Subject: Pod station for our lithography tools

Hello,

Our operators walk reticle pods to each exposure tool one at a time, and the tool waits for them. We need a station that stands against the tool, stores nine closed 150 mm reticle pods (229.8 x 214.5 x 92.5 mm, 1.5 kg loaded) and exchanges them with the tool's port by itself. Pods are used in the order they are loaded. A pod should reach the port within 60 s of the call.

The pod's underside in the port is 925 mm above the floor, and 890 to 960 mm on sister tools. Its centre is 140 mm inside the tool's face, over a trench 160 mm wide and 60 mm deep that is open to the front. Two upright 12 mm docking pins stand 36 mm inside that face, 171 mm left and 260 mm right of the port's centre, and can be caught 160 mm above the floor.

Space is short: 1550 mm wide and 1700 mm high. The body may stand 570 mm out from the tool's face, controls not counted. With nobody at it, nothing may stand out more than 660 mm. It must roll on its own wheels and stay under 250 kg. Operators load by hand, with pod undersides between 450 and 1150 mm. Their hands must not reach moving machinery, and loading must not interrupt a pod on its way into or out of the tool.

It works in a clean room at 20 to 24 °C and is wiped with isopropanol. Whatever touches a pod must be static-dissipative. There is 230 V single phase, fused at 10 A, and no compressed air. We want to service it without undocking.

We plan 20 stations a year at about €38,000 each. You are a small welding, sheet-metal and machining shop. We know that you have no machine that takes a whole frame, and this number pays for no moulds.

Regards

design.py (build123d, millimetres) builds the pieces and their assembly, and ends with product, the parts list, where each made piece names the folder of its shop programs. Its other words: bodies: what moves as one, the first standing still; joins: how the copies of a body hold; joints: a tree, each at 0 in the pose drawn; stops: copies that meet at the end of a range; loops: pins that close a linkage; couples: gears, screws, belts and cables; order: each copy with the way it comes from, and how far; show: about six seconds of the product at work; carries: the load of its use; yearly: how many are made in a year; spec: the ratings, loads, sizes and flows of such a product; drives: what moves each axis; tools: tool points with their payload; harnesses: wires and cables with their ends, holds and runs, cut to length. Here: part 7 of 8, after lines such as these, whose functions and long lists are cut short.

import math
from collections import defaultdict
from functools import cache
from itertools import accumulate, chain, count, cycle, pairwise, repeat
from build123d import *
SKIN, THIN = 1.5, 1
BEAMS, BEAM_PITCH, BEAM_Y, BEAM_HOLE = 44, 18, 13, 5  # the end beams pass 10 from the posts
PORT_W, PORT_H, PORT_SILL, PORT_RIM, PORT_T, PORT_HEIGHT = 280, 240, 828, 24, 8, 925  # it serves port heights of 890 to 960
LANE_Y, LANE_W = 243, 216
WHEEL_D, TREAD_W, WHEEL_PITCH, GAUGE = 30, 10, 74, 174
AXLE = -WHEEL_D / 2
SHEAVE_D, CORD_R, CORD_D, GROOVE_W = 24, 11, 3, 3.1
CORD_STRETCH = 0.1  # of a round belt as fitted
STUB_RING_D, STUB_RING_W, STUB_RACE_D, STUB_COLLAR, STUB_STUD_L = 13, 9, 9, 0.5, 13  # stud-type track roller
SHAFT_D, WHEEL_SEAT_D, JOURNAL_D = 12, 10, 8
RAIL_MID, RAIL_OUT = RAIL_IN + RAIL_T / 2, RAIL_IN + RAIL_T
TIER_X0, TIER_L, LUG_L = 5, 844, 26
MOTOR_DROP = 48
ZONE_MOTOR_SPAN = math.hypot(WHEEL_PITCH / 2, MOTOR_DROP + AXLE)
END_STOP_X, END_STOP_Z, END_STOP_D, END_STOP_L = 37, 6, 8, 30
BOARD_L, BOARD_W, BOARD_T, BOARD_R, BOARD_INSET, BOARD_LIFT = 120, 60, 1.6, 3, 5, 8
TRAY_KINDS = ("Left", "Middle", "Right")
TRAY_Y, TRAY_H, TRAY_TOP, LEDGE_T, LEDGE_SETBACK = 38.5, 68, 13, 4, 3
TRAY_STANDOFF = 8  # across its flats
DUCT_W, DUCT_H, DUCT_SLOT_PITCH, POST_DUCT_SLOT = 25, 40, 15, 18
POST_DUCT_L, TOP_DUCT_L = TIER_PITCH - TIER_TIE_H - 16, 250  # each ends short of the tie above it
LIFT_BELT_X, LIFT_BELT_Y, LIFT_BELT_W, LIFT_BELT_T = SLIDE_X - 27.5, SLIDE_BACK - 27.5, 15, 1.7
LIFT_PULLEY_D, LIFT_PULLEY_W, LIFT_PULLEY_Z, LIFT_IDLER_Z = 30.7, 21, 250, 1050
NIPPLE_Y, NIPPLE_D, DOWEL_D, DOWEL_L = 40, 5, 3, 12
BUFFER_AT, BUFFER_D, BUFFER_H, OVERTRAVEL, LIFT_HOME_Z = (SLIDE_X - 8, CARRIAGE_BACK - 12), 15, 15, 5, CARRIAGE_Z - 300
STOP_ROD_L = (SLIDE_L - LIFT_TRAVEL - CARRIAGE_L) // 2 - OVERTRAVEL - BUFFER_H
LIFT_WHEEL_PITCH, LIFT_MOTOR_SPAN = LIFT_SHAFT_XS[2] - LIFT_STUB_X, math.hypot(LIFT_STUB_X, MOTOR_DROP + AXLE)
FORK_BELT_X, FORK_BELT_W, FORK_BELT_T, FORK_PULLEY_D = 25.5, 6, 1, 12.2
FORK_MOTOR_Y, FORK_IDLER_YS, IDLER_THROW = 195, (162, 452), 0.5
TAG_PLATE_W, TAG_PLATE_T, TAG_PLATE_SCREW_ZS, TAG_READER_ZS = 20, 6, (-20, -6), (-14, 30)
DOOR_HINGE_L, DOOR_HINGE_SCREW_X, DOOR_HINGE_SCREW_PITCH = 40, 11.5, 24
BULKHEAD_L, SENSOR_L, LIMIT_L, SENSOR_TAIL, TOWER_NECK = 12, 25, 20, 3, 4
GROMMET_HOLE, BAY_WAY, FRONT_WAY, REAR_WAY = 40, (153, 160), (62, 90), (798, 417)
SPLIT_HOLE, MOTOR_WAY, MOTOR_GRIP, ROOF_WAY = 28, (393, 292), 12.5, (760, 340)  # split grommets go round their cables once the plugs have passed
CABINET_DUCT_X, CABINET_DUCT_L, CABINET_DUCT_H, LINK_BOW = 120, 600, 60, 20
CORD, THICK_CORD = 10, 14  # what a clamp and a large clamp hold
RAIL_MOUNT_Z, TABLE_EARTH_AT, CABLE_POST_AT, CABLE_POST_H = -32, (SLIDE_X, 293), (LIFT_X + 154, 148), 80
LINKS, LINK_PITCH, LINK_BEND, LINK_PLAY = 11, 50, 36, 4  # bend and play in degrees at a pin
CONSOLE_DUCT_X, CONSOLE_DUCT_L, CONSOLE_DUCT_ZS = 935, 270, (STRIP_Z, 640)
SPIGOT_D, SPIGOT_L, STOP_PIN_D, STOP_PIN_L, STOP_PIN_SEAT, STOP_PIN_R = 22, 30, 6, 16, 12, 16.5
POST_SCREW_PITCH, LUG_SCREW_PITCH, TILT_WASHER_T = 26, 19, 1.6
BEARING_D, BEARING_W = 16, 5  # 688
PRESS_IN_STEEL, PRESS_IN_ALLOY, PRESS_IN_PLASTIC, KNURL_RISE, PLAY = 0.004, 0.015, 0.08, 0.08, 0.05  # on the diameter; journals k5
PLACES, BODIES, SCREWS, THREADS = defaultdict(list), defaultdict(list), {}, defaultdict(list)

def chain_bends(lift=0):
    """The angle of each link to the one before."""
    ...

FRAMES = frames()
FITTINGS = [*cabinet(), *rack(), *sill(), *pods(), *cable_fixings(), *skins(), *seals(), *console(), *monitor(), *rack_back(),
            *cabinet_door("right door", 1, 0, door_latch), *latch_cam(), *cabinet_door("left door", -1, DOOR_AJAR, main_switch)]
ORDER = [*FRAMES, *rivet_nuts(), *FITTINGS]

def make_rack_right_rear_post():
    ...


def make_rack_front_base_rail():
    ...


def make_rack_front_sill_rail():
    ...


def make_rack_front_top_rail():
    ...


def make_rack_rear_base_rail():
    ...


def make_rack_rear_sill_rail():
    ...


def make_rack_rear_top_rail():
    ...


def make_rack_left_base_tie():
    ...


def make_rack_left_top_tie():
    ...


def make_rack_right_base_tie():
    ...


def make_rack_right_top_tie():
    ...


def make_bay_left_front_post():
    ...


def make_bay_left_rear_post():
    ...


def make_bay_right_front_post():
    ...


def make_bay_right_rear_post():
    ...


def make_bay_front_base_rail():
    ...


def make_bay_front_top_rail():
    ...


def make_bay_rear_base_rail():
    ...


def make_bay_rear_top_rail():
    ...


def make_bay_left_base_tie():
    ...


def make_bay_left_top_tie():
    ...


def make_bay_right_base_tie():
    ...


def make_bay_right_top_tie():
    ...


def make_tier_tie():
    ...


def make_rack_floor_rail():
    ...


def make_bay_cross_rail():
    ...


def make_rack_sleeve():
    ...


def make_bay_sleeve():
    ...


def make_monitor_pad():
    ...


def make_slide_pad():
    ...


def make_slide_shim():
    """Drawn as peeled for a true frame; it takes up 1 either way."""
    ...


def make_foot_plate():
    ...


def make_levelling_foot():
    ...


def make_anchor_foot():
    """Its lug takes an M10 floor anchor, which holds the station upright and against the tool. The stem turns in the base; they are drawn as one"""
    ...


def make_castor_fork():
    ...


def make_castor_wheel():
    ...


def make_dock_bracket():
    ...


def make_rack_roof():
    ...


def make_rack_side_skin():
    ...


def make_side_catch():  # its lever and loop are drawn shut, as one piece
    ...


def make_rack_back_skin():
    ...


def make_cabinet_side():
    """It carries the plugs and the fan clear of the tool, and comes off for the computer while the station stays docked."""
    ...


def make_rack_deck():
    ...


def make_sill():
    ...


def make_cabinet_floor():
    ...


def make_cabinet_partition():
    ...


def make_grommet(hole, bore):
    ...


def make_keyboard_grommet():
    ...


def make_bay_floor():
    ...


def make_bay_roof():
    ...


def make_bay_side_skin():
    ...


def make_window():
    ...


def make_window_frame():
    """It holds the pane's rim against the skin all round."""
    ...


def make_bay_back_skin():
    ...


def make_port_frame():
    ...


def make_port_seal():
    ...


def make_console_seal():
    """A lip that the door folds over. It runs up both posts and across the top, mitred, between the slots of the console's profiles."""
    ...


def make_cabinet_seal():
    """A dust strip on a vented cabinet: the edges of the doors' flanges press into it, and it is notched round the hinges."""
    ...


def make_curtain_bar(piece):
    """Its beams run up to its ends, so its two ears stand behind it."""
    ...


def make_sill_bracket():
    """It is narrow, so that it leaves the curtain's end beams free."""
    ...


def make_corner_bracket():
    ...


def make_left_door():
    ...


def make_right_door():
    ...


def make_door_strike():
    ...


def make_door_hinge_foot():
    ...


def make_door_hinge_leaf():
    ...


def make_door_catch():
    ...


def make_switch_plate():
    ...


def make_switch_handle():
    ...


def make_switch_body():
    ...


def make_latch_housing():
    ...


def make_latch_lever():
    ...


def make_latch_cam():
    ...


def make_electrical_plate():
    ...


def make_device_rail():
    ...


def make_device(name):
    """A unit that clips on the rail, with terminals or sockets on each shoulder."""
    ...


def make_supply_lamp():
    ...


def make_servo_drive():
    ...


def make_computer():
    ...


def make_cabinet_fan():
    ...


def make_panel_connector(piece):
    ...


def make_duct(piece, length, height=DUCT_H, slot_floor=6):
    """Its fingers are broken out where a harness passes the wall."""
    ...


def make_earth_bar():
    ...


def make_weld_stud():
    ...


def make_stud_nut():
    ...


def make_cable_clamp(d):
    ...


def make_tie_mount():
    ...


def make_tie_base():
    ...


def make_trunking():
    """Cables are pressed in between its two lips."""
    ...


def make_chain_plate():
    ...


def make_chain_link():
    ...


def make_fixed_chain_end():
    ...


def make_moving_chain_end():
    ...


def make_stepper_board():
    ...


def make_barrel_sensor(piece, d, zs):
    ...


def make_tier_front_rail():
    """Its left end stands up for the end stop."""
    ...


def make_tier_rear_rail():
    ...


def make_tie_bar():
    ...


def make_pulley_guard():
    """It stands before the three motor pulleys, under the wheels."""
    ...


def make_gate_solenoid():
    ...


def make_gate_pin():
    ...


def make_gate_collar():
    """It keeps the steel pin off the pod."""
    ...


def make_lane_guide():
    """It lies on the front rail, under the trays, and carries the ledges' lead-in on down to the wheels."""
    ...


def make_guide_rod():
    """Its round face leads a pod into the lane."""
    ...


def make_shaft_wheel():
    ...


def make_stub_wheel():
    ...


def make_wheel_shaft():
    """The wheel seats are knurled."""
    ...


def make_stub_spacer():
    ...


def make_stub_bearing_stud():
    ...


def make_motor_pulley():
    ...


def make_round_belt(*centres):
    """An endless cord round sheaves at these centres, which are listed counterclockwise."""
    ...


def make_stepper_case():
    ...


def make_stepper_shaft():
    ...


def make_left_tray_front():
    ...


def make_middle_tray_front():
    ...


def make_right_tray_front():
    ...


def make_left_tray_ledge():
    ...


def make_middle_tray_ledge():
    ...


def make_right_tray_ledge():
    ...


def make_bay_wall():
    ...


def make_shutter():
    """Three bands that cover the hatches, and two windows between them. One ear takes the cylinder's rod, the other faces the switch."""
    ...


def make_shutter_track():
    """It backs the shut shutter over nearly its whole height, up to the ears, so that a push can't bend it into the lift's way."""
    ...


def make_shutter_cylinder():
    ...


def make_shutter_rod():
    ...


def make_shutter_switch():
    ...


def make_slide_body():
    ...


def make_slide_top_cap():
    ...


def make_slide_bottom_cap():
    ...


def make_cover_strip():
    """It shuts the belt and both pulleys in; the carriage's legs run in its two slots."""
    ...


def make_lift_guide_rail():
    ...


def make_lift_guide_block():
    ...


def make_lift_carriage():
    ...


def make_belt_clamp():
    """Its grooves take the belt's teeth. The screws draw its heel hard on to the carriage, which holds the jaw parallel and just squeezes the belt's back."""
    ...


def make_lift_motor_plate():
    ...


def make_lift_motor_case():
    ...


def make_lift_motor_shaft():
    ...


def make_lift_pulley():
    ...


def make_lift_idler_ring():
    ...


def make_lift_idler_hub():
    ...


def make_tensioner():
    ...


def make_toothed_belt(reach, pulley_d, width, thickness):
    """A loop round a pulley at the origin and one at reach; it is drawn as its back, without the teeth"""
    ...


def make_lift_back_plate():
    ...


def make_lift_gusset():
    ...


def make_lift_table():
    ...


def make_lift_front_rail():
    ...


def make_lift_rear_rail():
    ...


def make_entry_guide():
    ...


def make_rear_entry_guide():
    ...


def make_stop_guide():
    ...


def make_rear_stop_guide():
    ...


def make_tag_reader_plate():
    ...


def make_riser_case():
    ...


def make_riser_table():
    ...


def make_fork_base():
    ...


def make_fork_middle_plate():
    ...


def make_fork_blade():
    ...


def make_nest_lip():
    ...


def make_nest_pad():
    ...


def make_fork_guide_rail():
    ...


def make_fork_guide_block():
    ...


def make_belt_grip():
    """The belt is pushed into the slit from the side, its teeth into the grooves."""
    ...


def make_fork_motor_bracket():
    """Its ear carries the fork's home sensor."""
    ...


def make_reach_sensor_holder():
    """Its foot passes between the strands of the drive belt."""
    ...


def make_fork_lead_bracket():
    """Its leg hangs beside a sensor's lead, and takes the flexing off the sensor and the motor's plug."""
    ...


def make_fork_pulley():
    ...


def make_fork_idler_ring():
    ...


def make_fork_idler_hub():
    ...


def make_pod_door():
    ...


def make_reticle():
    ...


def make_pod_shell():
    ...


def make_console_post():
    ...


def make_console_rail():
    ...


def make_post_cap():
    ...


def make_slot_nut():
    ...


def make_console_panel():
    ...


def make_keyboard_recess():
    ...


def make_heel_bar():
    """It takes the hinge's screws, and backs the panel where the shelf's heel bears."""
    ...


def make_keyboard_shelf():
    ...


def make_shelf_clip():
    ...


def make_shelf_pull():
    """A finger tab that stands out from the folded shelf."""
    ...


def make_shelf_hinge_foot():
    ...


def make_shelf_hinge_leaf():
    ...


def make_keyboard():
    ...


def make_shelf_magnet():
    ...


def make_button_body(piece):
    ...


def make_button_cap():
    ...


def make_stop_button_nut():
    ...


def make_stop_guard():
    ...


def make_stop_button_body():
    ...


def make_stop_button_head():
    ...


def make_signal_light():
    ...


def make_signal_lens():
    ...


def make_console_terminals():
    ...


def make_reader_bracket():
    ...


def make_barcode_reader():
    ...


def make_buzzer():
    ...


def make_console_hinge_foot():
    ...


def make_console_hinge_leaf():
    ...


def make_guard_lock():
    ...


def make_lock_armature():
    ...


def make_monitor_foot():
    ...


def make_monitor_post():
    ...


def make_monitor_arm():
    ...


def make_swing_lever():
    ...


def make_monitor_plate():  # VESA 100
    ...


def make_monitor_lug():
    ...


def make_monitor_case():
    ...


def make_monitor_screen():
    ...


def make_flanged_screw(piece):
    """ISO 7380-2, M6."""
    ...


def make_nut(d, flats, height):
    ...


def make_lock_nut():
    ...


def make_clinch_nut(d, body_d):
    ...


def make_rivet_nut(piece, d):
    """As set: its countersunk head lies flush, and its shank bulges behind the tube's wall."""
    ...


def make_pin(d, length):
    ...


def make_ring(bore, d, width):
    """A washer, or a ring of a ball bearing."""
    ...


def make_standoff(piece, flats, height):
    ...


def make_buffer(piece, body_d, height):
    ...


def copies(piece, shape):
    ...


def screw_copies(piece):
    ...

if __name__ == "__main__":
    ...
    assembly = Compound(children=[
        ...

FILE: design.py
        *copies("Rack right rear post", make_rack_right_rear_post()),  # Rack right rear post
        *copies("Rack front base rail", make_rack_front_base_rail()),  # Rack front base rail
        *copies("Rack front sill rail", make_rack_front_sill_rail()),  # Rack front sill rail
        *copies("Rack front top rail", make_rack_front_top_rail()),  # Rack front top rail
        *copies("Rack rear base rail", make_rack_rear_base_rail()),  # Rack rear base rail
        *copies("Rack rear sill rail", make_rack_rear_sill_rail()),  # Rack rear sill rail
        *copies("Rack rear top rail", make_rack_rear_top_rail()),  # Rack rear top rail
        *copies("Rack floor rail", make_rack_floor_rail()),  # Rack floor rail
        *copies("Rack left base tie", make_rack_left_base_tie()),  # Rack left base tie
        *copies("Tier tie", make_tier_tie()),  # Tier tie
        *copies("Rack left top tie", make_rack_left_top_tie()),  # Rack left top tie
        *copies("Rack right base tie", make_rack_right_base_tie()),  # Rack right base tie
        *copies("Rack right top tie", make_rack_right_top_tie()),  # Rack right top tie
        *copies("Monitor pad", make_monitor_pad()),  # Monitor pad
        *copies("Foot plate", make_foot_plate()),  # Foot plate
        *copies("Castor fork", make_castor_fork()),  # Castor fork
        *copies("Castor wheel", make_castor_wheel()),  # Castor wheel
        *copies("Foot nut", make_nut(12, 18, 10.8)),  # Foot nut
        *copies("Levelling foot", make_levelling_foot()),  # Levelling foot
        *copies("Anchor foot", make_anchor_foot()),  # Anchor foot
        *copies("Bay left front post", make_bay_left_front_post()),  # Bay left front post
        *copies("Bay left rear post", make_bay_left_rear_post()),  # Bay left rear post
        *copies("Bay right front post", make_bay_right_front_post()),  # Bay right front post
        *copies("Bay right rear post", make_bay_right_rear_post()),  # Bay right rear post
        *copies("Bay front base rail", make_bay_front_base_rail()),  # Bay front base rail
        *copies("Bay front top rail", make_bay_front_top_rail()),  # Bay front top rail
        *copies("Bay rear base rail", make_bay_rear_base_rail()),  # Bay rear base rail
        *copies("Bay rear top rail", make_bay_rear_top_rail()),  # Bay rear top rail
        *copies("Bay left base tie", make_bay_left_base_tie()),  # Bay left base tie
        *copies("Bay left top tie", make_bay_left_top_tie()),  # Bay left top tie
        *copies("Bay right base tie", make_bay_right_base_tie()),  # Bay right base tie
        *copies("Bay right top tie", make_bay_right_top_tie()),  # Bay right top tie
        *copies("Bay cross rail", make_bay_cross_rail()),  # Bay cross rail
        *copies("Slide pad", make_slide_pad()),  # Slide pad
        *copies("Slide shim", make_slide_shim()),  # Slide shim
        *copies("Lift motor case", make_lift_motor_case()),  # Lift motor case
        *copies("Lift motor shaft", make_lift_motor_shaft()),  # Lift motor shaft
        *copies("Lift guide block", make_lift_guide_block()),  # Lift guide block

        *copies("Tensioner", make_tensioner()),  # Tensioner
        *copies("Lift idler hub", make_lift_idler_hub()),  # Lift idler hub
        *copies("Lift idler ring", make_lift_idler_ring()),  # Lift idler ring
        *screw_copies("Lift idler screw"),  # Lift idler screw
        *copies("Slide body", make_slide_body()),  # Slide body
        *copies("Lift guide rail", make_lift_guide_rail()),  # Lift guide rail
        *screw_copies("Lift rail screw"),  # Lift rail screw
        *copies("Lift motor plate", make_lift_motor_plate()),  # Lift motor plate
        *screw_copies("Motor plate screw"),  # Motor plate screw
        *copies("Lift pulley", make_lift_pulley()),  # Lift pulley
        *screw_copies("Gearhead screw"),  # Gearhead screw
        *screw_copies("Lift pulley screw"),  # Lift pulley screw
        *screw_copies("Tensioner lock screw"),  # Tensioner lock screw
        *copies("Slide top cap", make_slide_top_cap()),  # Slide top cap
        *copies("Slide bottom cap", make_slide_bottom_cap()),  # Slide bottom cap
        *screw_copies("Slide cap screw"),  # Slide cap screw
        *copies("Lift belt", make_toothed_belt((0, LIFT_IDLER_Z - LIFT_PULLEY_Z), LIFT_PULLEY_D, LIFT_BELT_W, LIFT_BELT_T)),  # Lift belt
        *screw_copies("Tension screw"),  # Tension screw
        *copies("Belt clamp", make_belt_clamp()),  # Belt clamp
        *copies("Lift carriage", make_lift_carriage()),  # Lift carriage
        *screw_copies("Carriage screw"),  # Carriage screw
        *screw_copies("Belt clamp screw"),  # Belt clamp screw
        *copies("Stop rod", make_standoff("Stop rod", 10, STOP_ROD_L)),  # Stop rod
        *copies("Lift buffer", make_buffer("Lift buffer", BUFFER_D, BUFFER_H)),  # Lift buffer
        *copies("Limit sensor", make_barrel_sensor("Limit sensor", 8, (-5, LIMIT_L))),  # Limit sensor
        *copies("Limit sensor nut", make_nut(8, 13, 4)),  # Limit sensor nut
        *copies("Slide screw", make_flanged_screw("Slide screw")),  # Slide screw
        *copies("Cover strip", make_cover_strip()),  # Cover strip
        *screw_copies("Cover strip screw"),  # Cover strip screw
        *copies("Riser case", make_riser_case()),  # Riser case
        *copies("Riser table", make_riser_table()),  # Riser table
        *copies("Lift back plate", make_lift_back_plate()),  # Lift back plate
        *copies("Table dowel", make_pin(DOWEL_D, DOWEL_L)),  # Table dowel
        *copies("Lift gusset", make_lift_gusset()),  # Lift gusset
        *screw_copies("Gusset screw"),  # Gusset screw
        *copies("Lift table", make_lift_table()),  # Lift table
        *screw_copies("Table screw"),  # Table screw
        *screw_copies("Riser screw"),  # Riser screw
        *copies("Lift front rail", make_lift_front_rail()),  # Lift front rail
        *copies("Lift rear rail", make_lift_rear_rail()),  # Lift rear rail
        *copies("Wheel shaft", make_wheel_shaft()),  # Wheel shaft
        *copies("Shaft wheel", make_shaft_wheel()),  # Shaft wheel
        *copies("Shaft bearing inner", make_ring(JOURNAL_D, 10.6, BEARING_W)),  # Shaft bearing inner
        *copies("Shaft bearing outer", make_ring(11, BEARING_D, BEARING_W)),  # Shaft bearing outer
        *copies("Stepper case", make_stepper_case()),  # Stepper case
        *copies("Stepper shaft", make_stepper_shaft()),  # Stepper shaft
        *copies("Motor pulley", make_motor_pulley()),  # Motor pulley
        *screw_copies("Stepper screw"),  # Stepper screw
        *screw_copies("Pulley set screw"),  # Pulley set screw
        *screw_copies("Lift rail foot screw"),  # Lift rail foot screw
        *copies("Stub wheel", make_stub_wheel()),  # Stub wheel
        *copies("Stub bearing outer", make_ring(STUB_RACE_D + 2 * PLAY, STUB_RING_D, STUB_RING_W)),  # Stub bearing outer
        *copies("Stub bearing stud", make_stub_bearing_stud()),  # Stub bearing stud
        *copies("Stub spacer", make_stub_spacer()),  # Stub spacer
        *copies("Lift motor belt", make_round_belt((-LIFT_MOTOR_SPAN / 2, 0), (LIFT_MOTOR_SPAN / 2, 0))),  # Lift motor belt
        *copies("Lift wheel belt", make_round_belt((-LIFT_WHEEL_PITCH / 2, 0), (LIFT_WHEEL_PITCH / 2, 0))),  # Lift wheel belt
        *copies("Entry guide", make_entry_guide()),  # Entry guide
        *copies("Stop guide", make_stop_guide()),  # Stop guide
        *copies("Rear entry guide", make_rear_entry_guide()),  # Rear entry guide
        *copies("Rear stop guide", make_rear_stop_guide()),  # Rear stop guide
        *screw_copies("Guide screw"),  # Guide screw
        *copies("Pod sensor", make_barrel_sensor("Pod sensor", 12, (-20, 22))),  # Pod sensor
        *copies("Tag reader", make_barrel_sensor("Tag reader", 12, TAG_READER_ZS)),  # Tag reader
        *copies("Tag reader plate", make_tag_reader_plate()),  # Tag reader plate
        *screw_copies("Tag plate screw"),  # Tag plate screw
        *copies("Sensor nut", make_nut(12, 18, 6)),  # Sensor nut
        *copies("Board standoff", make_standoff("Board standoff", 5.5, BOARD_LIFT)),  # Board standoff
        *copies("Stepper board", make_stepper_board()),  # Stepper board
        *screw_copies("Board screw"),  # Board screw
        *screw_copies("Back plate screw"),  # Back plate screw
        *copies("Fork guide block", make_fork_guide_block()),  # Fork guide block
        *copies("Fork guide rail", make_fork_guide_rail()),  # Fork guide rail
        *screw_copies("Fork rail screw"),  # Fork rail screw
        *copies("Fork base", make_fork_base()),  # Fork base
        *copies("Belt grip", make_belt_grip()),  # Belt grip
        *screw_copies("Grip screw"),  # Grip screw
        *copies("Fork motor bracket", make_fork_motor_bracket()),  # Fork motor bracket
        *screw_copies("Fork bracket screw"),  # Fork bracket screw
        *copies("Home sensor", make_barrel_sensor("Home sensor", 8, (-5, SENSOR_L))),  # Home sensor
        *copies("Reach sensor", make_barrel_sensor("Reach sensor", 8, (-5, SENSOR_L))),  # Reach sensor
        *copies("Reach sensor holder", make_reach_sensor_holder()),  # Reach sensor holder
        *screw_copies("Reach holder screw"),  # Reach holder screw
        *screw_copies("Home flag screw"),  # Home flag screw
        *copies("Fork pulley", make_fork_pulley()),  # Fork pulley
        *screw_copies("Fork motor screw"),  # Fork motor screw
        *screw_copies("Fork pulley screw"),  # Fork pulley screw
        *copies("Fork idler hub", make_fork_idler_hub()),  # Fork idler hub
        *copies("Fork idler ring", make_fork_idler_ring()),  # Fork idler ring
        *screw_copies("Fork idler screw"),  # Fork idler screw
        *copies("Fork middle plate", make_fork_middle_plate()),  # Fork middle plate
        *copies("Nest pad", make_nest_pad()),  # Nest pad
        *copies("Fork blade", make_fork_blade()),  # Fork blade
        *copies("Nest lip", make_nest_lip()),  # Nest lip
        *screw_copies("Nest lip screw"),  # Nest lip screw
        *screw_copies("Fork base screw"),  # Fork base screw
        *screw_copies("Middle plate screw"),  # Middle plate screw
        *screw_copies("Blade screw"),  # Blade screw
        *copies("Fork drive belt", make_toothed_belt((FORK_IDLER_YS[1] - FORK_MOTOR_Y, 0), FORK_PULLEY_D, FORK_BELT_W, FORK_BELT_T)),  # Fork drive belt
        *copies("Doubling belt", make_toothed_belt((FORK_IDLER_YS[1] - FORK_IDLER_YS[0], 0), FORK_PULLEY_D, FORK_BELT_W, FORK_BELT_T)),  # Doubling belt
        *copies("Rack sleeve", make_rack_sleeve()),  # Rack sleeve
        *copies("Bay sleeve", make_bay_sleeve()),  # Bay sleeve
        *screw_copies("Frame bolt"),  # Frame bolt
        *copies("Frame nut", make_lock_nut()),  # Frame nut
        *copies("Small rivet nut", make_rivet_nut("Small rivet nut", 4)),  # Small rivet nut
        *copies("Rivet nut", make_rivet_nut("Rivet nut", 5)),  # Rivet nut
        *copies("Floor nut", make_clinch_nut(4, 7.9)),  # Floor nut
        *copies("Cabinet floor", make_cabinet_floor()),  # Cabinet floor
        *copies("Cabinet partition", make_cabinet_partition()),  # Cabinet partition
        *screw_copies("Partition screw"),  # Partition screw
        *copies("Grommet", make_grommet(GROMMET_HOLE, GROMMET_HOLE - 4)),  # Grommet
        *copies("Motor grommet", make_grommet(SPLIT_HOLE, MOTOR_GRIP)),  # Motor grommet
        *copies("Roof grommet", make_grommet(SPLIT_HOLE, CORD)),  # Roof grommet
        *copies("Keyboard grommet", make_keyboard_grommet()),  # Keyboard grommet
        *screw_copies("Cabinet floor screw"),  # Cabinet floor screw
        *copies("Device rail", make_device_rail()),  # Device rail
        *copies("Mains terminals", make_device("Mains terminals")),  # Mains terminals
        *copies("Main breaker", make_device("Main breaker")),  # Main breaker
        *copies("Line filter", make_device("Line filter")),  # Line filter
        *copies("Control breaker", make_device("Control breaker")),  # Control breaker
        *copies("Power supply", make_device("Power supply")),  # Power supply
        *copies("Safety relay", make_device("Safety relay")),  # Safety relay
        *copies("First contactor", make_device("First contactor")),  # First contactor
        *copies("Second contactor", make_device("Second contactor")),  # Second contactor
        *copies("Controller", make_device("Controller")),  # Controller
        *copies("Signal terminals", make_device("Signal terminals")),  # Signal terminals
        *copies("Electrical plate", make_electrical_plate()),  # Electrical plate
        *copies("Cabinet duct", make_duct("Cabinet duct", CABINET_DUCT_L, CABINET_DUCT_H)),  # Cabinet duct
        *copies("Lower duct", make_duct("Lower duct", CABINET_DUCT_L, CABINET_DUCT_H)),  # Lower duct
        *screw_copies("Device rail screw"),  # Device rail screw
        *copies("Supply lamp", make_supply_lamp()),  # Supply lamp
        *copies("Servo drive", make_servo_drive()),  # Servo drive
        *screw_copies("Servo drive screw"),  # Servo drive screw
        *screw_copies("Electrical plate screw"),  # Electrical plate screw
        *copies("Computer", make_computer()),  # Computer
        *screw_copies("Computer screw"),  # Computer screw
        *copies("Door catch", make_door_catch()),  # Door catch
        *screw_copies("Door catch screw"),  # Door catch screw
        *copies("Rack deck", make_rack_deck()),  # Rack deck
        *copies("Curtain emitter", make_curtain_bar("Curtain emitter")),  # Curtain emitter
        *screw_copies("Deck screw"),  # Deck screw
        *copies("Curtain receiver", make_curtain_bar("Curtain receiver")),  # Curtain receiver
        *screw_copies("Curtain screw"),  # Curtain screw
        *copies("Bay floor", make_bay_floor()),  # Bay floor
        *screw_copies("Bay floor screw"),  # Bay floor screw
        *copies("Tier front rail", make_tier_front_rail()),  # Tier front rail
        *copies("Tier rear rail", make_tier_rear_rail()),  # Tier rear rail
        *copies("Zone motor belt", make_round_belt((-WHEEL_PITCH / 2, 0), (WHEEL_PITCH / 2, 0), (0, MOTOR_DROP + AXLE))),  # Zone motor belt
        *copies("Zone wheel belt", make_round_belt((-WHEEL_PITCH / 2, 0), (WHEEL_PITCH / 2, 0))),  # Zone wheel belt
        *copies("Tie bar", make_tie_bar()),  # Tie bar
        *screw_copies("Tie bar screw"),  # Tie bar screw
        *copies("End stop", make_buffer("End stop", END_STOP_D, END_STOP_L)),  # End stop
        *screw_copies("Tier screw"),  # Tier screw
        *copies("Guide rod", make_guide_rod()),  # Guide rod
        *copies("Lane guide", make_lane_guide()),  # Lane guide
        *copies("Pulley guard", make_pulley_guard()),  # Pulley guard
        *screw_copies("Pulley guard screw"),  # Pulley guard screw
        *copies("Gate solenoid", make_gate_solenoid()),  # Gate solenoid
        *copies("Gate pin", make_gate_pin()),  # Gate pin
        *copies("Gate collar", make_gate_collar()),  # Gate collar
        *screw_copies("Gate screw"),  # Gate screw
        *copies("Bay wall", make_bay_wall()),  # Bay wall
        *screw_copies("Bay wall screw"),  # Bay wall screw
        *copies("Shutter", make_shutter()),  # Shutter
        *copies("Shutter track", make_shutter_track()),  # Shutter track
        *screw_copies("Track screw"),  # Track screw
        *copies("Shutter cylinder", make_shutter_cylinder()),  # Shutter cylinder
        *copies("Shutter rod", make_shutter_rod()),  # Shutter rod
        *screw_copies("Shutter cylinder screw"),  # Shutter cylinder screw
        *screw_copies("Shutter rod screw"),  # Shutter rod screw
        *copies("Shutter switch", make_shutter_switch()),  # Shutter switch
        *screw_copies("Shutter switch screw"),  # Shutter switch screw
        *screw_copies("Guide rod screw"),  # Guide rod screw
        *copies("Tray standoff", make_standoff("Tray standoff", 8, LANE_Y - RAIL_OUT - TRAY_Y - SKIN)),  # Tray standoff
        *copies("Right tray front", make_right_tray_front()),  # Right tray front
        *copies("Lamp body", make_button_body("Lamp body")),  # Lamp body
        *copies("Lamp lens", make_button_cap()),  # Lamp lens
        *copies("Blue button body", make_button_body("Blue button body")),  # Blue button body
        *copies("Blue button cap", make_button_cap()),  # Blue button cap
        *copies("Right tray ledge", make_right_tray_ledge()),  # Right tray ledge
        *copies("Middle tray front", make_middle_tray_front()),  # Middle tray front
        *copies("Middle tray ledge", make_middle_tray_ledge()),  # Middle tray ledge
        *copies("Left tray front", make_left_tray_front()),  # Left tray front
        *copies("Left tray ledge", make_left_tray_ledge()),  # Left tray ledge
        *screw_copies("Tray front screw"),  # Tray front screw
        *screw_copies("Ledge screw"),  # Ledge screw
        *copies("Tier duct", make_duct("Tier duct", TIER_L)),  # Tier duct
        *copies("Post duct", make_duct("Post duct", POST_DUCT_L, slot_floor=POST_DUCT_SLOT)),  # Post duct
        *copies("Top post duct", make_duct("Top post duct", TOP_DUCT_L, slot_floor=POST_DUCT_SLOT)),  # Top post duct
        *copies("Console duct", make_duct("Console duct", CONSOLE_DUCT_L)),  # Console duct
        *copies("Sill", make_sill()),  # Sill
        *copies("Sill nut", make_clinch_nut(5, 8.7)),  # Sill nut
        *copies("Sill bracket", make_sill_bracket()),  # Sill bracket
        *copies("Corner bracket", make_corner_bracket()),  # Corner bracket
        *screw_copies("Sill screw"),  # Sill screw
        *copies("Pod door", make_pod_door()),  # Pod door
        *copies("Reticle", make_reticle()),  # Reticle
        *copies("Pod shell", make_pod_shell()),  # Pod shell
        *copies("Rack side skin", make_rack_side_skin()),  # Rack side skin
        *screw_copies("Rack side screw"),  # Rack side screw
        *copies("Side catch", make_side_catch()),  # Side catch
        *screw_copies("Side catch screw"),  # Side catch screw
        *copies("Rack back skin", make_rack_back_skin()),  # Rack back skin
        *copies("Cabinet side", make_cabinet_side()),  # Cabinet side
        *copies("Cabinet fan", make_cabinet_fan()),  # Cabinet fan
        *screw_copies("Fan screw"),  # Fan screw
        *copies("Mains inlet", make_panel_connector("Mains inlet")),  # Mains inlet
        *copies("Tool socket", make_panel_connector("Tool socket")),  # Tool socket
        *copies("Bulkhead nut", make_nut(16, 24, 8)),  # Bulkhead nut
        *screw_copies("Rack back screw"),  # Rack back screw
        *copies("Rack roof", make_rack_roof()),  # Rack roof
        *screw_copies("Rack roof screw"),  # Rack roof screw
        *copies("Bay back skin", make_bay_back_skin()),  # Bay back skin
        *copies("Port frame", make_port_frame()),  # Port frame
        *copies("Dock switch", make_barrel_sensor("Dock switch", 12, (-PORT_T, SENSOR_L))),  # Dock switch
        *copies("Port seal", make_port_seal()),  # Port seal
        *copies("Console seal", make_console_seal()),  # Console seal
        *copies("Cabinet seal", make_cabinet_seal()),  # Cabinet seal
        *screw_copies("Port frame screw"),  # Port frame screw
        *copies("Bay side skin", make_bay_side_skin()),  # Bay side skin
        *copies("Window", make_window()),  # Window
        *copies("Window frame", make_window_frame()),  # Window frame
        *screw_copies("Window screw"),  # Window screw
        *screw_copies("Bay side screw"),  # Bay side screw
        *screw_copies("Bay back screw"),  # Bay back screw
        *copies("Dock bracket", make_dock_bracket()),  # Dock bracket
        *screw_copies("Dock screw"),  # Dock screw
        *copies("Bay roof", make_bay_roof()),  # Bay roof
        *screw_copies("Bay roof screw"),  # Bay roof screw
        *copies("Right door", make_right_door()),  # Right door
        *copies("Door hinge leaf", make_door_hinge_leaf()),  # Door hinge leaf
        *copies("Door strike", make_door_strike()),  # Door strike
        *copies("Door hinge foot", make_door_hinge_foot()),  # Door hinge foot
        *copies("Door hinge pin", make_pin(3, DOOR_HINGE_L)),  # Door hinge pin
        *screw_copies("Door hinge screw"),  # Door hinge screw
        *copies("Latch housing", make_latch_housing()),  # Latch housing
        *copies("Latch lever", make_latch_lever()),  # Latch lever
        *screw_copies("Latch screw"),  # Latch screw
        *copies("Latch cam", make_latch_cam()),  # Latch cam
        *screw_copies("Cam screw"),  # Cam screw
        *copies("Left door", make_left_door()),  # Left door
        *copies("Switch plate", make_switch_plate()),  # Switch plate
        *copies("Switch handle", make_switch_handle()),  # Switch handle
        *copies("Switch body", make_switch_body()),  # Switch body
        *screw_copies("Switch screw"),  # Switch screw
        *copies("Slot nut", make_slot_nut()),  # Slot nut
        *copies("Console post", make_console_post()),  # Console post
        *copies("Post cap", make_post_cap()),  # Post cap
        *copies("Console rail", make_console_rail()),  # Console rail
        *screw_copies("Console bracket screw"),  # Console bracket screw
        *copies("Console panel", make_console_panel()),  # Console panel
        *copies("Keyboard recess", make_keyboard_recess()),  # Keyboard recess
        *copies("Heel bar", make_heel_bar()),  # Heel bar
        *copies("Green button body", make_button_body("Green button body")),  # Green button body
        *copies("Green button cap", make_button_cap()),  # Green button cap
        *copies("Yellow button body", make_button_body("Yellow button body")),  # Yellow button body
        *copies("Yellow button cap", make_button_cap()),  # Yellow button cap
        *copies("Red button body", make_button_body("Red button body")),  # Red button body
        *copies("Red button cap", make_button_cap()),  # Red button cap
        *copies("Reader bracket", make_reader_bracket()),  # Reader bracket
        *copies("Buzzer", make_buzzer()),  # Buzzer
        *copies("Stop guard", make_stop_guard()),  # Stop guard
        *copies("Stop button body", make_stop_button_body()),  # Stop button body
        *copies("Stop button head", make_stop_button_head()),  # Stop button head
        *copies("Stop button nut", make_stop_button_nut()),  # Stop button nut
        *copies("Signal light", make_signal_light()),  # Signal light
        *copies("Signal lens", make_signal_lens()),  # Signal lens
        *screw_copies("Signal light screw"),  # Signal light screw
        *copies("Barcode reader", make_barcode_reader()),  # Barcode reader
        *screw_copies("Reader screw"),  # Reader screw
        *copies("Shelf magnet", make_shelf_magnet()),  # Shelf magnet
        *screw_copies("Magnet screw"),  # Magnet screw
        *screw_copies("Console screw"),  # Console screw
        *copies("Console terminals", make_console_terminals()),  # Console terminals
        *screw_copies("Terminal strip screw"),  # Terminal strip screw
        *copies("Keyboard shelf", make_keyboard_shelf()),  # Keyboard shelf
        *copies("Shelf hinge leaf", make_shelf_hinge_leaf()),  # Shelf hinge leaf
        *copies("Shelf clip", make_shelf_clip()),  # Shelf clip
        *copies("Shelf pull", make_shelf_pull()),  # Shelf pull
        *copies("Keyboard", make_keyboard()),  # Keyboard
        *copies("Shelf hinge foot", make_shelf_hinge_foot()),  # Shelf hinge foot
        *screw_copies("Shelf hinge screw"),  # Shelf hinge screw
        *copies("Lock armature", make_lock_armature()),  # Lock armature
        *screw_copies("Armature screw"),  # Armature screw
        *copies("Guard lock", make_guard_lock()),  # Guard lock
        *screw_copies("Guard lock screw"),  # Guard lock screw
        *copies("Console hinge foot", make_console_hinge_foot()),  # Console hinge foot
        *copies("Console hinge leaf", make_console_hinge_leaf()),  # Console hinge leaf
        *screw_copies("Console hinge screw"),  # Console hinge screw
        *screw_copies("Hinge post screw"),  # Hinge post screw
        *copies("Swing pin", make_pin(STOP_PIN_D, STOP_PIN_L)),  # Swing pin
        *copies("Monitor foot", make_monitor_foot()),  # Monitor foot
        *copies("Monitor post", make_monitor_post()),  # Monitor post
        *screw_copies("Post screw"),  # Post screw
        *screw_copies("Monitor foot screw"),  # Monitor foot screw
        *copies("Monitor arm", make_monitor_arm()),  # Monitor arm
        *copies("Swing lever", make_swing_lever()),  # Swing lever
        *copies("Monitor case", make_monitor_case()),  # Monitor case
        *copies("Monitor screen", make_monitor_screen()),  # Monitor screen
        *copies("Monitor plate", make_monitor_plate()),  # Monitor plate
        *copies("Monitor lug", make_monitor_lug()),  # Monitor lug
        *screw_copies("Lug screw"),  # Lug screw
        *screw_copies("Monitor screw"),  # Monitor screw
        *copies("Tilt washer", make_ring(8.4, 16, TILT_WASHER_T)),  # Tilt washer
        *screw_copies("Tilt screw"),  # Tilt screw
        *copies("Tilt nut", make_nut(8, 13, 6.8)),  # Tilt nut
        *copies("Chain plate", make_chain_plate()),  # Chain plate
        *copies("Fixed chain end", make_fixed_chain_end()),  # Fixed chain end
        *copies("Moving chain end", make_moving_chain_end()),  # Moving chain end
        *screw_copies("Chain end screw"),  # Chain end screw
        *copies("Chain link", make_chain_link()),  # Chain link
        *copies("Trunking", make_trunking()),  # Trunking
        *copies("Earth bar", make_earth_bar()),  # Earth bar
        *screw_copies("Earth bar screw"),  # Earth bar screw
        *copies("Weld stud", make_weld_stud()),  # Weld stud
        *screw_copies("Table earth screw"),  # Table earth screw
        *copies("Stud nut", make_stud_nut()),  # Stud nut
        *copies("Cable clamp", make_cable_clamp(CORD)),  # Cable clamp
        *copies("Large cable clamp", make_cable_clamp(THICK_CORD)),  # Large cable clamp
        *screw_copies("Cable clamp screw"),  # Cable clamp screw
        *copies("Tie mount", make_tie_mount()),  # Tie mount
        *copies("Tie base", make_tie_base()),  # Tie base
        *copies("Cable post", make_standoff("Cable post", TRAY_STANDOFF, CABLE_POST_H)),  # Cable post
        *copies("Fork lead bracket", make_fork_lead_bracket()),  # Fork lead bracket
    ])


def made(material, finish, *names):
    return {name: {"folder": name.lower().replace(" ", "_"), "material": material, "finish": finish} for name in names}


def bought(what, material, *parts, **more):
    """A unit of one or more parts, each (name, finish, grams)."""
    return {name: {"bought": what, "material": material, "finish": finish, "grams": grams, **more, **({"threads": THREADS[name]} if THREADS[name] else {})}
            for name, finish, grams in parts}


def round_belt(name, *spans):
    """Bought shorter than its way round the sheaves, so that it grips them."""
    length = (sum(spans) + math.tau * CORD_R) / (1 + CORD_STRETCH)
    return bought(f"endless antistatic round belt {CORD_D} x {length:.0f}", "rubber PU", (name, "black rubber", 2))


def standard(size, *names):
    return {name: {"bought": size, "finish": STEEL} for name in names}


def wheel_turn(distance):
    return math.degrees(distance / (WHEEL_D / 2))


def conveying(distance, number):
    return {f"zone {3 * number + k}": wheel_turn(distance) for k in (1, 2, 3)}


def storing(distance, number):
    """The lift's pod runs this far into a tier."""
    return {"pod": -distance, "lift conveyor": wheel_turn(-distance), **conveying(-distance, number)}


def feeding(distance):
    """The stored pod runs this far toward the lift."""
    return {"stored pod": distance, **conveying(distance, 0)}


def lifting(start, end, seconds):
    stages, moves = math.ceil(abs(end - start) / LINK_PITCH), []
    for height in (start + (end - start) * (k + 1) / stages for k in range(stages)):
        bends = {f"chain link {k + 1}": now - drawn for k, (now, drawn) in enumerate(zip(chain_bends(height), chain_bends())) if k not in (0, LINKS // 2)}
        moves.append({"move": {"lift": height, **bends}, "seconds": seconds / stages, "steady": True})
    return moves


STAINLESS, ALLOY = "stainless steel 304", "aluminium 6061-T6"
STEEL, ALUMINIUM, BLACK, GREY, WHITE = "stainless steel", "aluminium", "black plastic", "#a9abb0 plastic", "#e4e4e0 plastic"
ANODISED = "#1c1d20 anodised"
COLOURS = {"Blue": "#27477f plastic", "Green": "#1f7a4c plastic", "Yellow": "#c9b02a plastic", "Red": "#b3202a plastic"}

pieces = {
    **made(STAINLESS, STEEL, *(name for name in PLACES if name.startswith(("Rack ", "Bay ")) and name.endswith(("post", "rail", "tie"))),
           "Tier tie", "Monitor pad", "Slide pad", "Foot plate", "Dock bracket", "Chain plate", "Pulley guard", "Bay wall", "Shutter", "Shelf pull",
           "Rack roof", "Rack side skin", "Rack back skin", "Cabinet side", "Rack deck", "Sill", "Cabinet floor", "Cabinet partition",
           "Bay floor", "Bay roof", "Bay side skin", "Bay back skin", "Window frame", "Left door", "Right door", "Cover strip",
           "Console panel", "Keyboard recess", "Heel bar", "Keyboard shelf", "Reader bracket", *(f"{kind} tray front" for kind in TRAY_KINDS)),
    **made("stainless steel 430", STEEL, "Door strike", "Shelf clip"),
    **made("stainless steel 303", STEEL, "Wheel shaft", "Stub spacer", "Rack sleeve", "Bay sleeve"),
    **made("galvanised steel DX51D", "zinc steel", "Electrical plate"),
    **made("aluminium 6063-T6", ALUMINIUM, "Console post", "Console rail", "Slide body"),
    **made(ALLOY, ALUMINIUM, "Port frame", "Guide rod", "Motor pulley", "Slide top cap", "Slide bottom cap",
           "Lift carriage", "Belt clamp", "Lift motor plate", "Tensioner", "Lift back plate", "Lift gusset", "Lift table", "Lift front rail",
           "Lift rear rail", "Fork base", "Fork middle plate", "Fork blade", "Belt grip", "Fork motor bracket", "Reach sensor holder", "Tag reader plate"),
    **made(ALLOY, ANODISED, "Tier front rail", "Tier rear rail", "Tie bar", "Monitor foot", "Monitor post", "Monitor plate", "Monitor lug"),
    **made(ALLOY, "#6d737c anodised", "Monitor arm"),
    **made("acetal (POM)", BLACK, "Shutter track"),
    **made("PP ESD", BLACK, "Entry guide", "Stop guide", "Rear entry guide", "Rear stop guide", "Lane guide", "Gate collar",
           *(f"{kind} tray ledge" for kind in TRAY_KINDS)),
    **made("PP ESD", GREY, "Shaft wheel"),
    **made("PP ESD", "#75787a plastic", "Stub wheel"),
    **made("PEEK ESD", BLACK, "Nest lip", "Nest pad"),
    **made("foam", "#8d9096 rubber", "Cabinet seal", "Port seal"),
    **made("PC ESD", "clear", "Window"),
    **made("FR4", "green plastic", "Stepper board"),
    **made(STAINLESS, STEEL, "Fork lead bracket", "Sill bracket"),
    **{name: {"bought": size, "finish": STEEL} for name, size in SCREWS.items() if size.startswith("ISO")},
    **standard("ISO4032 M12", "Foot nut"), **standard("ISO7040 M8", "Frame nut"), **standard("ISO4032 M8", "Tilt nut"),
    **standard("ISO4035 M12x1", "Sensor nut"), **standard("ISO4035 M8x1", "Limit sensor nut"), **standard("ISO4035 M16x1.5", "Bulkhead nut"),
    **standard("CLINCH M4", "Floor nut"), **standard("CLINCH M5", "Sill nut"), **standard(f"ISO2338 3x{DOOR_HINGE_L}", "Door hinge pin"),
    **standard("BEARING 688", "Shaft bearing inner", "Shaft bearing outer"), **standard(f"ISO2338 {DOWEL_D}x{DOWEL_L}", "Table dowel"),
    **standard(f"ISO2338 {STOP_PIN_D}x{STOP_PIN_L}", "Swing pin"), "Tilt washer": {"bought": "NYLON M8"},
    **bought(SCREWS["Board standoff"], STAINLESS, ("Board standoff", STEEL, 2)),
    **bought(SCREWS["Tray standoff"], STAINLESS, ("Tray standoff", STEEL, 34)),
    **bought("hexagon standoff 80 long M4x8, as a tie post", STAINLESS, ("Cable post", STEEL, 34)),
    **bought(SCREWS["Stop rod"], STAINLESS, ("Stop rod", STEEL, 82)),
    **bought(SCREWS["Slide screw"], STAINLESS, ("Slide screw", STEEL, 6)),
    **bought(SCREWS["Stub bearing stud"], "stainless steel 440C", ("Stub bearing stud", STEEL, 6), ("Stub bearing outer", STEEL, 4)),
    **bought("laminated shim for M6, 3 thick, peeled in layers of 0.05", STAINLESS, ("Slide shim", STEEL, 13)),
    **bought(SCREWS["End stop"], STAINLESS, ("End stop", "black rubber", 9)),  # pin and sleeve are drawn as one
    **bought(SCREWS["Lift buffer"], "rubber PU", ("Lift buffer", "black rubber", 10)),
    **bought("levelling foot 70, stem M12", STAINLESS, ("Levelling foot", BLACK, 240)),
    **bought("bolt-down levelling foot 70, stem M12", STAINLESS, ("Anchor foot", BLACK, 310)),
    **bought("braked swivel castor 60, stem M12, 100 kg", STAINLESS, ("Castor fork", STEEL, 290), ("Castor wheel", BLACK, 75)),
    **bought("toggle catch 110", STAINLESS, ("Side catch", STEEL, 90)),
    **bought("die-cast corner bracket 28 x 28", "aluminium A380", ("Corner bracket", ALUMINIUM, 17)),
    **bought("blind rivet nut M4, small countersunk head", STAINLESS, ("Small rivet nut", STEEL, 1.3), set=True),
    **bought("blind rivet nut M5, small countersunk head", STAINLESS, ("Rivet nut", STEEL, 1.8), set=True),
    **bought("slot nut M5 for slot 8", STAINLESS, ("Slot nut", STEEL, 7)),
    **bought("profile end cap 60 x 60", "PA6", ("Post cap", "#33373c plastic", 14)),
    **bought("self-adhesive V-section door strip for gaps of 1.5 to 2.5, 50 Shore A, cut from the roll", "rubber EPDM", ("Console seal", "#8d9096 rubber", 21)),
    **bought("grommet for a hole of 40", "rubber EPDM", ("Grommet", "black rubber", 3)),
    **bought("split strain-relief grommet for a hole of 28, grips 12.5", "rubber EPDM", ("Motor grommet", "black rubber", 4)),
    **bought("split strain-relief grommet for a hole of 28, grips 10", "rubber EPDM", ("Roof grommet", "black rubber", 4)),
    **bought("oblong grommet for a slot of 14 x 23", "rubber EPDM", ("Keyboard grommet", "black rubber", 0.6)),

    **bought("screw-on frame part of a loose-pin cabinet hinge, 120 degrees", STAINLESS, ("Door hinge foot", "blackened steel", 26)),
    **bought("weld-on door part of a loose-pin cabinet hinge, 120 degrees", STAINLESS, ("Door hinge leaf", "blackened steel", 9)),
    **bought("butt hinge 84 x 50", STAINLESS, ("Console hinge foot", STEEL, 55), ("Console hinge leaf", STEEL, 38)),
    **bought("cranked piano hinge 270, leaves 1.5, pin 3", STAINLESS, ("Shelf hinge foot", STEEL, 97), ("Shelf hinge leaf", STEEL, 73)),
    **bought("magnetic door catch 50 N with safety switch 24 V", "PA6", ("Door catch", BLACK, 35)),
    **bought("quarter-turn lever latch with detents", "zinc", ("Latch housing", "black paint", 150), ("Latch lever", "black paint", 110), ("Latch cam", "zinc steel", 14)),
    **bought("door-mounted isolator 2-pole 230 V 16 A", "PA6", ("Switch plate", "#2b2e35 plastic", 60), ("Switch handle", BLACK, 35), ("Switch body", GREY, 140)),
    **bought("electromagnetic guard lock with coded sensor and 30 N latching magnet, locks with 500 N on 24 V 6 W", ALLOY, ("Guard lock", BLACK, 300)),
    **bought("coded armature plate", "stainless steel 430", ("Lock armature", STEEL, 85)),
    **bought(f"light curtain emitter 24 V 3 W, {BEAMS} beams", ALLOY, ("Curtain emitter", BLACK, 240)),
    **bought(f"light curtain receiver 24 V 3 W, {BEAMS} beams", ALLOY, ("Curtain receiver", BLACK, 240)),
    **bought("top-hat rail 35 x 7.5", "galvanised steel DX51D", ("Device rail", "zinc steel", 240)),
    **bought("four-conductor terminal blocks 4 mm2, with earth", "PA6", ("Mains terminals", GREY, 80)),
    **bought("circuit breaker 2-pole 230 V 6 A", "PA6", ("Main breaker", WHITE, 230)),
    **bought("line filter 230 V 10 A", "steel DC01", ("Line filter", "zinc steel", 450)),
    **bought("electronic circuit breaker 24 V, four channels, each set from 1 to 6 A", "PA6", ("Control breaker", WHITE, 230)),
    **bought("power supply 230 V to 24 V 240 W", ALLOY, ("Power supply", "#2b2e35 paint", 1000), ("Supply lamp", "#4be02c plastic", 1)),
    **bought("safety controller 24 V 4 W, two channels", "PA6", ("Safety relay", "#2b2e35 plastic", 300)),
    **bought("contactor 9 A, coil 24 V 3 W, first channel", "PA6", ("First contactor", "#2b2e35 plastic", 480)),
    **bought("contactor 9 A, coil 24 V 3 W, second channel", "PA6", ("Second contactor", "#2b2e35 plastic", 480)),
    **bought("programmable controller 24 V 12 W", "PC-ABS", ("Controller", "#2b2e35 plastic", 650)),
    **bought("terminal blocks 2.5 mm2, two decks, with bridges and two earth blocks", "PA6", ("Signal terminals", GREY, 170)),
    **bought("servo drive 230 V 200 W with built-in braking resistor", "PC-ABS", ("Servo drive", "#2b2e35 plastic", 800)),
    **bought("fanless computer 24 V 25 W", ALLOY, ("Computer", "black paint", 1900)),
    **bought("fan 80 x 25, 24 V 2 W", "PBT-GF30", ("Cabinet fan", BLACK, 85)),
    **bought("mains inlet, locking panel plug 230 V 16 A with its lead, thread M16", "brass C360", ("Mains inlet", "nickel", 25)),
    **bought("earth bar, eight ways", "brass C360", ("Earth bar", "brass", 95)),
    **bought("wide-flange weld stud M5 x 12", STAINLESS, ("Weld stud", STEEL, 2)),
    **bought("lock nut M5 with captive toothed washer", STAINLESS, ("Stud nut", STEEL, 1.4)),
    **bought("cable clamp, P-clip 10", "PA6", ("Cable clamp", BLACK, 1)),
    **bought("cable clamp, P-clip 14", "PA6", ("Large cable clamp", BLACK, 1)),
    **bought("push-in cable tie mount for a hole of 8.2", "PA6", ("Tie mount", BLACK, 0.8)),
    **bought("self-adhesive cable tie mount 19 x 19", "PA6", ("Tie base", BLACK, 0.8)),
    **bought("cable chain, pitch 50, bend radius 80, with end brackets", "PA6-GF30",
             ("Chain link", BLACK, 18), ("Fixed chain end", BLACK, 50), ("Moving chain end", BLACK, 50)),
    **bought("self-adhesive open-slot cable channel 16 x 16 x 350", "PVC", ("Trunking", GREY, 28)),
    **bought("interface terminal module, D-sub 25 to four pluggable blocks", "PA6", ("Console terminals", GREY, 60)),
    **bought("panel feed-through socket M12, eight poles, thread M16", "brass C360", ("Tool socket", "nickel", 25)),
    **bought("self-adhesive slotted duct 25 x 60 x 600, upper", "PVC", ("Cabinet duct", GREY, 145)),
    **bought("self-adhesive slotted duct 25 x 60 x 600, lower", "PVC", ("Lower duct", GREY, 145)),
    **bought("self-adhesive slotted duct 25 x 40 x 844", "PVC", ("Tier duct", GREY, 195)),
    **bought("self-adhesive slotted duct 25 x 40 x 164", "PVC", ("Post duct", GREY, 40)),
    **bought("self-adhesive slotted duct 25 x 40 x 250", "PVC", ("Top post duct", GREY, 58)),
    **bought("self-adhesive slotted duct 25 x 40 x 270", "PVC", ("Console duct", GREY, 62)),
    **bought("optical sensor M12 24 V 0.5 W", "brass C360", ("Pod sensor", "nickel", 20)),
    **bought("tag reader M12 24 V 1 W, range 25", "brass C360", ("Tag reader", "nickel", 35)),
    **bought("transponder-coded safety switch M12 24 V 0.5 W, two channels, assured range 6", "brass C360", ("Dock switch", "nickel", 30)),
    **bought("inductive safety switch 24 V 0.5 W, two channels, assured range 4", "PBT-GF30", ("Shutter switch", "#f2bb18 plastic", 40)),
    **bought("electric cylinder 24 V 10 W, 40 N, stroke 120, with driver and end switches", ALLOY, ("Shutter cylinder", ALUMINIUM, 210), ("Shutter rod", STEEL, 40)),
    **bought("pull solenoid 24 V 8 W, stroke 10, with return spring", "steel C45", ("Gate solenoid", "nickel", 190), ("Gate pin", STEEL, 60)),
    **bought("inductive sensor M8 24 V 0.3 W, range 2 on all metals", STAINLESS, ("Limit sensor", STEEL, 10)),
    **bought("inductive sensor M8 24 V 0.3 W, range 2 on all metals, with a flexing lead", STAINLESS, ("Home sensor", STEEL, 10)),
    **bought("inductive sensor M8 24 V 0.3 W, range 2 on all metals, with a long flexing lead", STAINLESS, ("Reach sensor", STEEL, 10)),
    **bought("stepper motor NEMA 17, 24 V 8 W, 0.4 N m", ALLOY, ("Stepper case", "black paint", 260), ("Stepper shaft", STEEL, 25)),
    **bought("servo motor 230 V 200 W with brake and planetary gearbox 10:1", ALLOY, ("Lift motor case", "black paint", 2270), ("Lift motor shaft", STEEL, 130)),
    **bought("guided electric cylinder 24 V 12 W, stroke 30", ALLOY, ("Riser case", ALUMINIUM, 850), ("Riser table", STEEL, 280)),
    **bought("linear guide size 15 x 700, two blocks", "bearing steel 100Cr6", ("Lift guide rail", STEEL, 1020), ("Lift guide block", STEEL, 180)),
    **bought("miniature linear guide size 12 x 310, two blocks, end stops", "stainless steel 440C", ("Fork guide rail", STEEL, 200), ("Fork guide block", STEEL, 54)),
    **bought("toothed pulley 5M, 20 teeth, bore 14", ALLOY, ("Lift pulley", ALUMINIUM, 35)),
    **bought("toothed idler 5M, 20 teeth, on ball bearings", ALLOY, ("Lift idler hub", STEEL, 25), ("Lift idler ring", ALUMINIUM, 32)),
    **bought("toothed pulley 2 mm, 20 teeth, bore 5", ALLOY, ("Fork pulley", ALUMINIUM, 6)),
    **bought("toothed idler 2 mm, 20 teeth, on ball bearings, eccentric hub", ALLOY, ("Fork idler hub", STEEL, 3), ("Fork idler ring", ALUMINIUM, 2)),
    **bought("toothed belt 5M x 15, 1700 long", "rubber PU", ("Lift belt", "black rubber", 95)),
    **bought("toothed belt 2 mm x 6, 554 long", "rubber PU", ("Fork drive belt", "black rubber", 5)),
    **bought("toothed belt 2 mm x 6, 620 long", "rubber PU", ("Doubling belt", "black rubber", 5)),
    **round_belt("Zone motor belt", WHEEL_PITCH, ZONE_MOTOR_SPAN, ZONE_MOTOR_SPAN), **round_belt("Zone wheel belt", WHEEL_PITCH, WHEEL_PITCH),
    **round_belt("Lift motor belt", LIFT_MOTOR_SPAN, LIFT_MOTOR_SPAN), **round_belt("Lift wheel belt", LIFT_WHEEL_PITCH, LIFT_WHEEL_PITCH),
    **bought("snap-in pilot lamp 24 V 0.3 W", "PC", ("Lamp body", BLACK, 8), ("Lamp lens", COLOURS["Green"], 2)),
    **{name: entry for colour, finish in COLOURS.items() for name, entry in bought(
        f"snap-in lit push button 24 V 0.3 W, {colour.lower()}", "PC", (f"{colour} button body", BLACK, 9), (f"{colour} button cap", finish, 2)).items()},
    **bought("ring nut M22 x 1", "PA6", ("Stop button nut", BLACK, 2)),
    **bought("emergency stop button 22 mm, two break contacts", "PA6", ("Stop button body", BLACK, 35), ("Stop button head", "#cc2229 plastic", 15)),
    **bought("guard ring for a 22 mm stop button", "PA6", ("Stop guard", "#f2bb18 plastic", 55)),
    **bought("wall signal light, four colours, 24 V 4 W", "ABS", ("Signal light", "chrome", 260), ("Signal lens", "#dfe2ee plastic", 15)),
    **bought("barcode reader 24 V 2 W", "ABS", ("Barcode reader", BLACK, 110)),
    **bought("self-adhesive buzzer 24 V 0.5 W", "ABS", ("Buzzer", BLACK, 12)),
